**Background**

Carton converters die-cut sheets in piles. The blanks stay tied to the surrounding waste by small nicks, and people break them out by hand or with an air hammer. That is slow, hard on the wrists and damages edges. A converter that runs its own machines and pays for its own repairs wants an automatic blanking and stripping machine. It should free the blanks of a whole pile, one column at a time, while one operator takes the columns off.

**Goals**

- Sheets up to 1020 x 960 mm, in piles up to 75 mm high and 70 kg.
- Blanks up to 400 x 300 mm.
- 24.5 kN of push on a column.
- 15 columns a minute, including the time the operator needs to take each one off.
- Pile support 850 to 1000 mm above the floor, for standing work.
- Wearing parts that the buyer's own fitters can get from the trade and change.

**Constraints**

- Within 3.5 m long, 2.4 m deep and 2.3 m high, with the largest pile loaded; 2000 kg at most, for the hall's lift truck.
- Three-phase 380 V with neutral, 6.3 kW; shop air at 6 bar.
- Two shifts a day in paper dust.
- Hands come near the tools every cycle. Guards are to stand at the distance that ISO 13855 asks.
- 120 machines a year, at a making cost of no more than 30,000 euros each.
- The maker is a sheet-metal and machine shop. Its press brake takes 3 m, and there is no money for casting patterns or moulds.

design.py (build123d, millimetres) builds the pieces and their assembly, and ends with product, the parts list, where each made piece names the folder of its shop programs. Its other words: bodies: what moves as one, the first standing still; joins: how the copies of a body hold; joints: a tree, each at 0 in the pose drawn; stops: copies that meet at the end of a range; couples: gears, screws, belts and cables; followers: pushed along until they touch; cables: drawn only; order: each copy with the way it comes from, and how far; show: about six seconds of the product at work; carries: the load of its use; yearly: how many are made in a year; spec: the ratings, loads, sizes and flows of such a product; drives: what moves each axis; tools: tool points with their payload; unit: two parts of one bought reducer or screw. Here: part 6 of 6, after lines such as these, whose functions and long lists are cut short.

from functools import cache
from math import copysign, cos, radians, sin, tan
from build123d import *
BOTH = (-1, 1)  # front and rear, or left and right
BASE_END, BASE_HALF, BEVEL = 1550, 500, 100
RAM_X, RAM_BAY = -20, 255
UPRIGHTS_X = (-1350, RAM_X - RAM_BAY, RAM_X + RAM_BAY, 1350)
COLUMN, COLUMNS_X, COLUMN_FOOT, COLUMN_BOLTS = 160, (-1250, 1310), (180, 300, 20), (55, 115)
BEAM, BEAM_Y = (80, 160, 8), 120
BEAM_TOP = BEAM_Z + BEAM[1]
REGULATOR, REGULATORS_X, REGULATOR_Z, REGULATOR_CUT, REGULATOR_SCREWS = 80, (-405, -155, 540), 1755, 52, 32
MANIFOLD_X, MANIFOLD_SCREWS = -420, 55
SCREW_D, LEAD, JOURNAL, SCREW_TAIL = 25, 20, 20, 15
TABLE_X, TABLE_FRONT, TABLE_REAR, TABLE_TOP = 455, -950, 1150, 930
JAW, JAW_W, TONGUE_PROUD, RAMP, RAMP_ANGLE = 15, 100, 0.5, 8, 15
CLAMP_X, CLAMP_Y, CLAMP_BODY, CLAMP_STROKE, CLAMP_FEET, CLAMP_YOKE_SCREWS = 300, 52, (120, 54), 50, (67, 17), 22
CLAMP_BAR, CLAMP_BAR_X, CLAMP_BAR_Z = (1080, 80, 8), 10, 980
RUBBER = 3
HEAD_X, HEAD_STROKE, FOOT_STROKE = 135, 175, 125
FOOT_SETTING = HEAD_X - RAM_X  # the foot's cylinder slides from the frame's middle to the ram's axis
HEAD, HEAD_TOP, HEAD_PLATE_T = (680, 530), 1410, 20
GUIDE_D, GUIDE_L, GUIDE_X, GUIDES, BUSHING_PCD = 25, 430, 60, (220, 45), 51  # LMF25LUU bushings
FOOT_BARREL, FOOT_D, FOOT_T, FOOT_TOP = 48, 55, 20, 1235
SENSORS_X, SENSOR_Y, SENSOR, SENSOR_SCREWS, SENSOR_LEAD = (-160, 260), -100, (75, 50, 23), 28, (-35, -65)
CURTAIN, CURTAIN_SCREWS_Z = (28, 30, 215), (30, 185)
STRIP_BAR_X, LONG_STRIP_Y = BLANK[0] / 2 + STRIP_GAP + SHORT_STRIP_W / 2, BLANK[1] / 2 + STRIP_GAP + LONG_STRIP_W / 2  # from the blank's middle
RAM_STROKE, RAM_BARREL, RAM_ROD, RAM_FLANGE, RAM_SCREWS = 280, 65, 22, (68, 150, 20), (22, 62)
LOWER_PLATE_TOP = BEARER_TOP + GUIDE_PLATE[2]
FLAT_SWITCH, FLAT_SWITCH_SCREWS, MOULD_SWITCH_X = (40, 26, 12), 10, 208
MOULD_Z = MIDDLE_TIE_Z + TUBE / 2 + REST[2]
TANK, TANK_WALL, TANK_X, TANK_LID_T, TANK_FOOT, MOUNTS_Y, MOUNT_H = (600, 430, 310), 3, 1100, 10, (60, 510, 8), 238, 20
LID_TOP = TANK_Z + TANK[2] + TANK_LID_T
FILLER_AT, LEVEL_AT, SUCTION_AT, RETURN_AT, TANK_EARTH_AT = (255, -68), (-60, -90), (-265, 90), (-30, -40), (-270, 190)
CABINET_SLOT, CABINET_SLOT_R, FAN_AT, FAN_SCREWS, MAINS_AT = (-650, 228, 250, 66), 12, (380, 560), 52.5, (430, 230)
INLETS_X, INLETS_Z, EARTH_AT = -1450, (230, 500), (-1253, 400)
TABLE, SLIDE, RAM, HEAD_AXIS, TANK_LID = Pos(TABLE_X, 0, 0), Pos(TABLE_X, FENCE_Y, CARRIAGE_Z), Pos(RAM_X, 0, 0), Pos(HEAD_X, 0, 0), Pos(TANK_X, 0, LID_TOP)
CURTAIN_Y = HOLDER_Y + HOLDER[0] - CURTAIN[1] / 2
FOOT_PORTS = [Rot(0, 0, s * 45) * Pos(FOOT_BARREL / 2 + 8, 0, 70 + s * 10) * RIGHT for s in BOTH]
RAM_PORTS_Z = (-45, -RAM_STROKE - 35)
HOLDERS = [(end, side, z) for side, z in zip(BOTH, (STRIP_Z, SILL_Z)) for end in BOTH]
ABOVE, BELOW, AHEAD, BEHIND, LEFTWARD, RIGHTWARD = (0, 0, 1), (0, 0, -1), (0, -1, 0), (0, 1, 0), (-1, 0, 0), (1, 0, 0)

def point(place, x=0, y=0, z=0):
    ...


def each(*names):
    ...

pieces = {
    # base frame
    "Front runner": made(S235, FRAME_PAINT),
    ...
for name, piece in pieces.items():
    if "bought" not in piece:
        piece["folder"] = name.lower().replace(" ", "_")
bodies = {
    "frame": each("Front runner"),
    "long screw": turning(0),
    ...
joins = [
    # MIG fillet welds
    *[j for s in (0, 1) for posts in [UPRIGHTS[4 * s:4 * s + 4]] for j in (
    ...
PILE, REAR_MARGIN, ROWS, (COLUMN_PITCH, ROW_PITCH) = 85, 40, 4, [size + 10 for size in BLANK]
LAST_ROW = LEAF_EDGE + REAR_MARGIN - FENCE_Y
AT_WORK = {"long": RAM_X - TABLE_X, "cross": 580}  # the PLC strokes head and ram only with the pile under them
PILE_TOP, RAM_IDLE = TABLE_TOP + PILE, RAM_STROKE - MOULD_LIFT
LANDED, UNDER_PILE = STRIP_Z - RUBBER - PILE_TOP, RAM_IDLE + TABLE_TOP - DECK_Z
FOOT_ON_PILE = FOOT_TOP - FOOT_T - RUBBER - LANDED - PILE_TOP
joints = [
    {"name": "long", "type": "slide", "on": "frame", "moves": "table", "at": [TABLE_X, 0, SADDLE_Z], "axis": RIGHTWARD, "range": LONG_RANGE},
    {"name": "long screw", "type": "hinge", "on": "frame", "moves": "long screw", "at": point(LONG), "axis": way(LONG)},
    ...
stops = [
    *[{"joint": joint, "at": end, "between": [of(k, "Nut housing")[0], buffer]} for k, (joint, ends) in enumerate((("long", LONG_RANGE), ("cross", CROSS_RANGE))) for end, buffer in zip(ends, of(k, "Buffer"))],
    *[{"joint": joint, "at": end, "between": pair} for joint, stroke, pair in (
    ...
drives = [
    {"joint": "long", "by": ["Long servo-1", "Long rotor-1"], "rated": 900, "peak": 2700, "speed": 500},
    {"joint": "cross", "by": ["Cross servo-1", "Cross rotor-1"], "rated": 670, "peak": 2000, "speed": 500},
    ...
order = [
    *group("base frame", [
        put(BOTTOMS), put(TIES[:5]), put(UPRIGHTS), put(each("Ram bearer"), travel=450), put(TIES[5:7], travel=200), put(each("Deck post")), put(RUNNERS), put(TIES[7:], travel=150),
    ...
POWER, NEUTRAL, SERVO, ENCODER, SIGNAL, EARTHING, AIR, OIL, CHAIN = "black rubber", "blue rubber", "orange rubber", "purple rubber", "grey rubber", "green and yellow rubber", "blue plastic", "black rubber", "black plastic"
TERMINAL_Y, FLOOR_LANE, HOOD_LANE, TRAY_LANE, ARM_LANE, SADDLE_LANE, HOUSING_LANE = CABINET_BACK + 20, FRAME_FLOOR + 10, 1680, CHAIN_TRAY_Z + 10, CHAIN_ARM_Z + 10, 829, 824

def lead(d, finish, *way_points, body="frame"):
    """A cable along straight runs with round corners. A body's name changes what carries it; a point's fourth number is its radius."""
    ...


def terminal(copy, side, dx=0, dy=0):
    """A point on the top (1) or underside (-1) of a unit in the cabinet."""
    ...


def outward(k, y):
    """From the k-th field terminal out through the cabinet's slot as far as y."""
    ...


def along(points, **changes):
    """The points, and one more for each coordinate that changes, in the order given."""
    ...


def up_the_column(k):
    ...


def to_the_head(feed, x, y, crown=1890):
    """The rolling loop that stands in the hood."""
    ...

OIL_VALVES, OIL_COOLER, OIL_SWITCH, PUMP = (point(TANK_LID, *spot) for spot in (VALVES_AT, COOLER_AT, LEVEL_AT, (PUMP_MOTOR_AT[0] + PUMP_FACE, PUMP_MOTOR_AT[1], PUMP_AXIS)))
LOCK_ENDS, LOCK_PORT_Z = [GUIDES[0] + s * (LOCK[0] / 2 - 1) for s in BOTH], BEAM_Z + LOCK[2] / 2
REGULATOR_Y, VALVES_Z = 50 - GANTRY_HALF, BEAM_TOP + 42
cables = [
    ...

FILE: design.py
    lead(5, SIGNAL, *along(to_the_head(along(up_the_column(5), x=-300, y=-74, z=1612, x2=225), HEAD_X + SENSOR_LEAD[0], SENSOR_LEAD[1], 1910),
                           z=HEAD_TOP - 37, y=SENSOR_Y, x=HEAD_X + SENSORS_X[0] + SENSOR[0] / 2 - 1)),
    *[lead(4, SIGNAL, *along([(HEAD_X + SENSORS_X[end > 0] - 10, SENSOR_Y + side * (SENSOR[1] / 2 - 1), HEAD_TOP - HEAD_PLATE_T - 5)], y=SENSOR_Y + side * 60, x=HEAD_X + end * (HEAD[0] / 2 - 45), y2=side * CURTAIN_Y,
                             x2=HEAD_X + end * (HEAD[0] - CURTAIN[0]) / 2, z=z + CURTAIN[2] - 1), body="head") for end, side, z in HOLDERS],
    lead(4, SIGNAL, *[(HEAD_X + x - s * (SENSOR[0] / 2 - 1), SENSOR_Y, HEAD_TOP - HEAD_PLATE_T - 3) for s, x in zip(BOTH, SENSORS_X)], body="head"),
    lead(4, SIGNAL, *along([(HEAD_X + SENSORS_X[1] - 25, SENSOR_Y + SENSOR[1] / 2 - 1, HEAD_TOP - 40)], y=0, x=HEAD_X + 100), "foot slide", (HEAD_X + FOOT_BARREL / 2, 0, HEAD_TOP - 40), body="head"),
    lead(5, SIGNAL, *along(outward(17, -24), x=COLUMNS_X[0] + 22, z=HOOD_LANE - 12, x2=-560, y=BEAM_Y, z2=VALVES_Z, x3=MANIFOLD_X - 13)),
    # air
    lead(12, AIR, *along([(INLETS_X, BASE_HALF + 30, INLETS_Z[1])], y=440, x=UPRIGHTS_X[0] - 33)),
    lead(5, SIGNAL, *along(outward(7, 200), x=-1420, z=480, y=390, x2=UPRIGHTS_X[0] - 33)),
    lead(12, AIR, *along([(UPRIGHTS_X[0] - 33, 395, 520)], x=-1440, y=36, x2=COLUMNS_X[0], z=REGULATOR_Z, x3=-520, y2=REGULATOR_Y, x4=REGULATORS_X[0] - 22)),
    *[lead(10, AIR, *along([(a + 8, REGULATOR_Y + 8, REGULATOR_Z + 10)], y=-140, x=b - 8, y2=REGULATOR_Y + 8)) for a, b in zip(REGULATORS_X, REGULATORS_X[1:])],
    lead(10, AIR, *along([(REGULATORS_X[0], REGULATOR_Y, REGULATOR_Z - 22)], z=VALVES_Z - 26, y=-BEAM_Y - 20)),
    lead(8, AIR, *along([(REGULATORS_X[1], REGULATOR_Y, REGULATOR_Z - 22)], z=VALVES_Z - 26), (-260, -BEAM_Y, VALVES_Z - 26), (MANIFOLD_X + 43, -BEAM_Y, VALVES_Z - 26)),
    lead(10, AIR, *along([(MANIFOLD_X - 16, 33 - BEAM_Y, VALVES_Z)], y=0, x=RAM_X - 67)),
    lead(10, AIR, *along([(MANIFOLD_X - 16, 20 - BEAM_Y, BEAM_TOP + 55)], z=VALVES_Z + HEAD_STROKE + 93, y=0, x=RAM_X - 67)),
    lead(8, AIR, *along([(REGULATORS_X[0] - 12, REGULATOR_Y + 8, REGULATOR_Z + 14)], y=BEAM_Y, z=BEAM_TOP + 55)),
    lead(8, AIR, *along([(MANIFOLD_X + 11, BEAM_Y, VALVES_Z)], x=-270, y=60, z=LOCK_PORT_Z + 30, x2=GUIDE_X - LOCK_ENDS[1])),
    lead(8, AIR, *[(GUIDE_X + s * LOCK_ENDS[0], 73.5, LOCK_PORT_Z + 30) for s in BOTH]),
    *[lead(8, AIR, *along([(GUIDE_X + s * LOCK_ENDS[1], GUIDES[1], LOCK_PORT_Z)], x=GUIDE_X + s * (LOCK_ENDS[1] + 35), y=-GUIDES[1], x2=GUIDE_X + s * LOCK_ENDS[1])) for s in BOTH],
    *[lead(6, AIR, *to_the_head(along([(MANIFOLD_X + 27, 10 * s - BEAM_Y, VALVES_Z)], x=345 + 8 * s, y=y), 190, y), (190, y, z), "foot slide", (x, y, z), point(port))
      for s, local in zip(BOTH, FOOT_PORTS) for port in [Pos(HEAD_X, 0, HEAD_TOP) * local] for x, y, z in [point(port, z=8)]],
    # hydraulic unit and ram
    lead(10, POWER, *along([terminal("Pump contactor-1", -1, 8, 38)], z=440, y=400, z2=CABINET_SLOT[1], x=CABINET_SLOT[0] + 105, y2=205, x2=-400), *along([(-330, 205, FLOOR_LANE)], x=640),
         *along([(770, 250, FLOOR_LANE)], z=PUMP[2], x=PUMP[0] - 20), (PUMP[0] + 20, 200, PUMP[2]), (PUMP[0] + 62, 200, PUMP[2])),
    *[lead(5, SIGNAL, *along(outward(k, y), x=-400), *along([(-330, y, FLOOR_LANE)], x=780, z=z, y=end[1], x2=end[0]))
      for k, y, z, end in ((8, 175, LID_TOP + 130, (OIL_VALVES[0] - 98, OIL_VALVES[1])), (10, 183, LID_TOP + 18, (OIL_SWITCH[0] - 11, OIL_SWITCH[1] + 8)), (13, 191, LID_TOP + 112, (OIL_COOLER[0] - 93, OIL_COOLER[1] - 55)))],
    lead(4, SIGNAL, *along(outward(16, 62), x=-400), *along([(-330, 62, FLOOR_LANE)], x=RAM_X, z=LOWER_PLATE_TOP - RAM_STROKE - 68, y=19)),
    lead(4, SIGNAL, *along(outward(15, 0), x=-400, z=MOULD_Z + 6, x2=RAM_X - MOULD_SWITCH_X - FLAT_SWITCH[0] / 2 + 1)),
    lead(27, OIL, *along([(PUMP[0] - 178, *PUMP[1:])], x=TANK_X + SUCTION_AT[0] + 15)),
    lead(16, OIL, (PUMP[0] - 140, PUMP[1] - 40, PUMP[2] - 30), (PUMP[0] - 140, OIL_VALVES[1] + 43, PUMP[2] - 35)),
    *[lead(16, OIL, *along([(OIL_VALVES[0] - 55, OIL_VALVES[1] + 20 * s, LID_TOP + 60)], x=735 + 10 * s, y=145 - 12 * s, z=FLOOR_LANE + 2, x2=RAM_X, z2=LOWER_PLATE_TOP + z, y2=44)) for s, z in zip(BOTH, RAM_PORTS_Z)],
    lead(16, OIL, (OIL_VALVES[0] + 55, OIL_VALVES[1], LID_TOP + 75), (OIL_COOLER[0] - 118, OIL_VALVES[1], LID_TOP + 75)),
    lead(16, OIL, (OIL_COOLER[0] - 108, OIL_COOLER[1] + 28, LID_TOP + 110), point(TANK_LID, RETURN_AT[0] + 9, RETURN_AT[1] - 12, 110)),
]


product = {
    "name": "Blanking and stripping machine 1020",
    "yearly": 120,
    "pieces": pieces,
    "bodies": bodies,
    "joins": joins,
    "joints": joints,
    "stops": stops,
    "couples": [{"follows": f"{name} screw", "drive": name, "ratio": -360 / LEAD, "between": each(f"{name.title()} ball screw", f"{name.title()} ball nut"), "unit": True} for name in ("long", "cross")],
    "followers": [{"joint": "mould", "between": ["Mould base-1", "Striker plate-1"], "toward": -1}],
    "drives": drives,
    "tools": [{"on": "Fence-1", "at": point(SLIDE, 0, -JAW / 2), "payload_kg": 70}],
    "carries": [{"on": ["Front leaf-1"], "newtons": 700}],
    "cables": cables,
    "order": order,
    "show": [
        {"move": {"foot setting": FOOT_SETTING, "clamp": CLAMP_STROKE}, "seconds": 0.6}, {"move": {"clamp": PILE_TOP + RUBBER - CLAMP_BAR_Z}, "seconds": 0.3},
        {"move": {"long": AT_WORK["long"] - COLUMN_PITCH, "cross": LAST_ROW + (ROWS - 1) * ROW_PITCH}, "seconds": 1.7},
        {"move": {"ram": UNDER_PILE, "head": LANDED, "foot": FOOT_ON_PILE}, "seconds": 1.3}, {"move": {"ram": RAM_STROKE, "foot": FOOT_ON_PILE + UNDER_PILE - RAM_STROKE}, "seconds": 0.6},
        {"move": {"head": 0, "foot": 0}, "seconds": 0.4}, {"move": {"ram": UNDER_PILE - 20}, "seconds": 0.7}, {"move": {"long": AT_WORK["long"], "cross": LAST_ROW}, "seconds": 1.3},
        {"move": {"ram": UNDER_PILE, "head": LANDED, "foot": FOOT_ON_PILE}, "seconds": 0.4},
    ],
    "spec": {"size": [3100, 2100, 2000], "grams": 1800000, "volts": 380, "watts": 6300,
             "loads": [{"on": "Striker plate-1", "newtons": 24500, "way": BELOW}, {"on": "Long strip-1", "newtons": 7350, "way": ABOVE},
                       {"on": "Rear leaf-1", "newtons": 2500, "way": BELOW, "at": [TABLE_X, LONG_STRIP_Y, TABLE_TOP]}]},
}
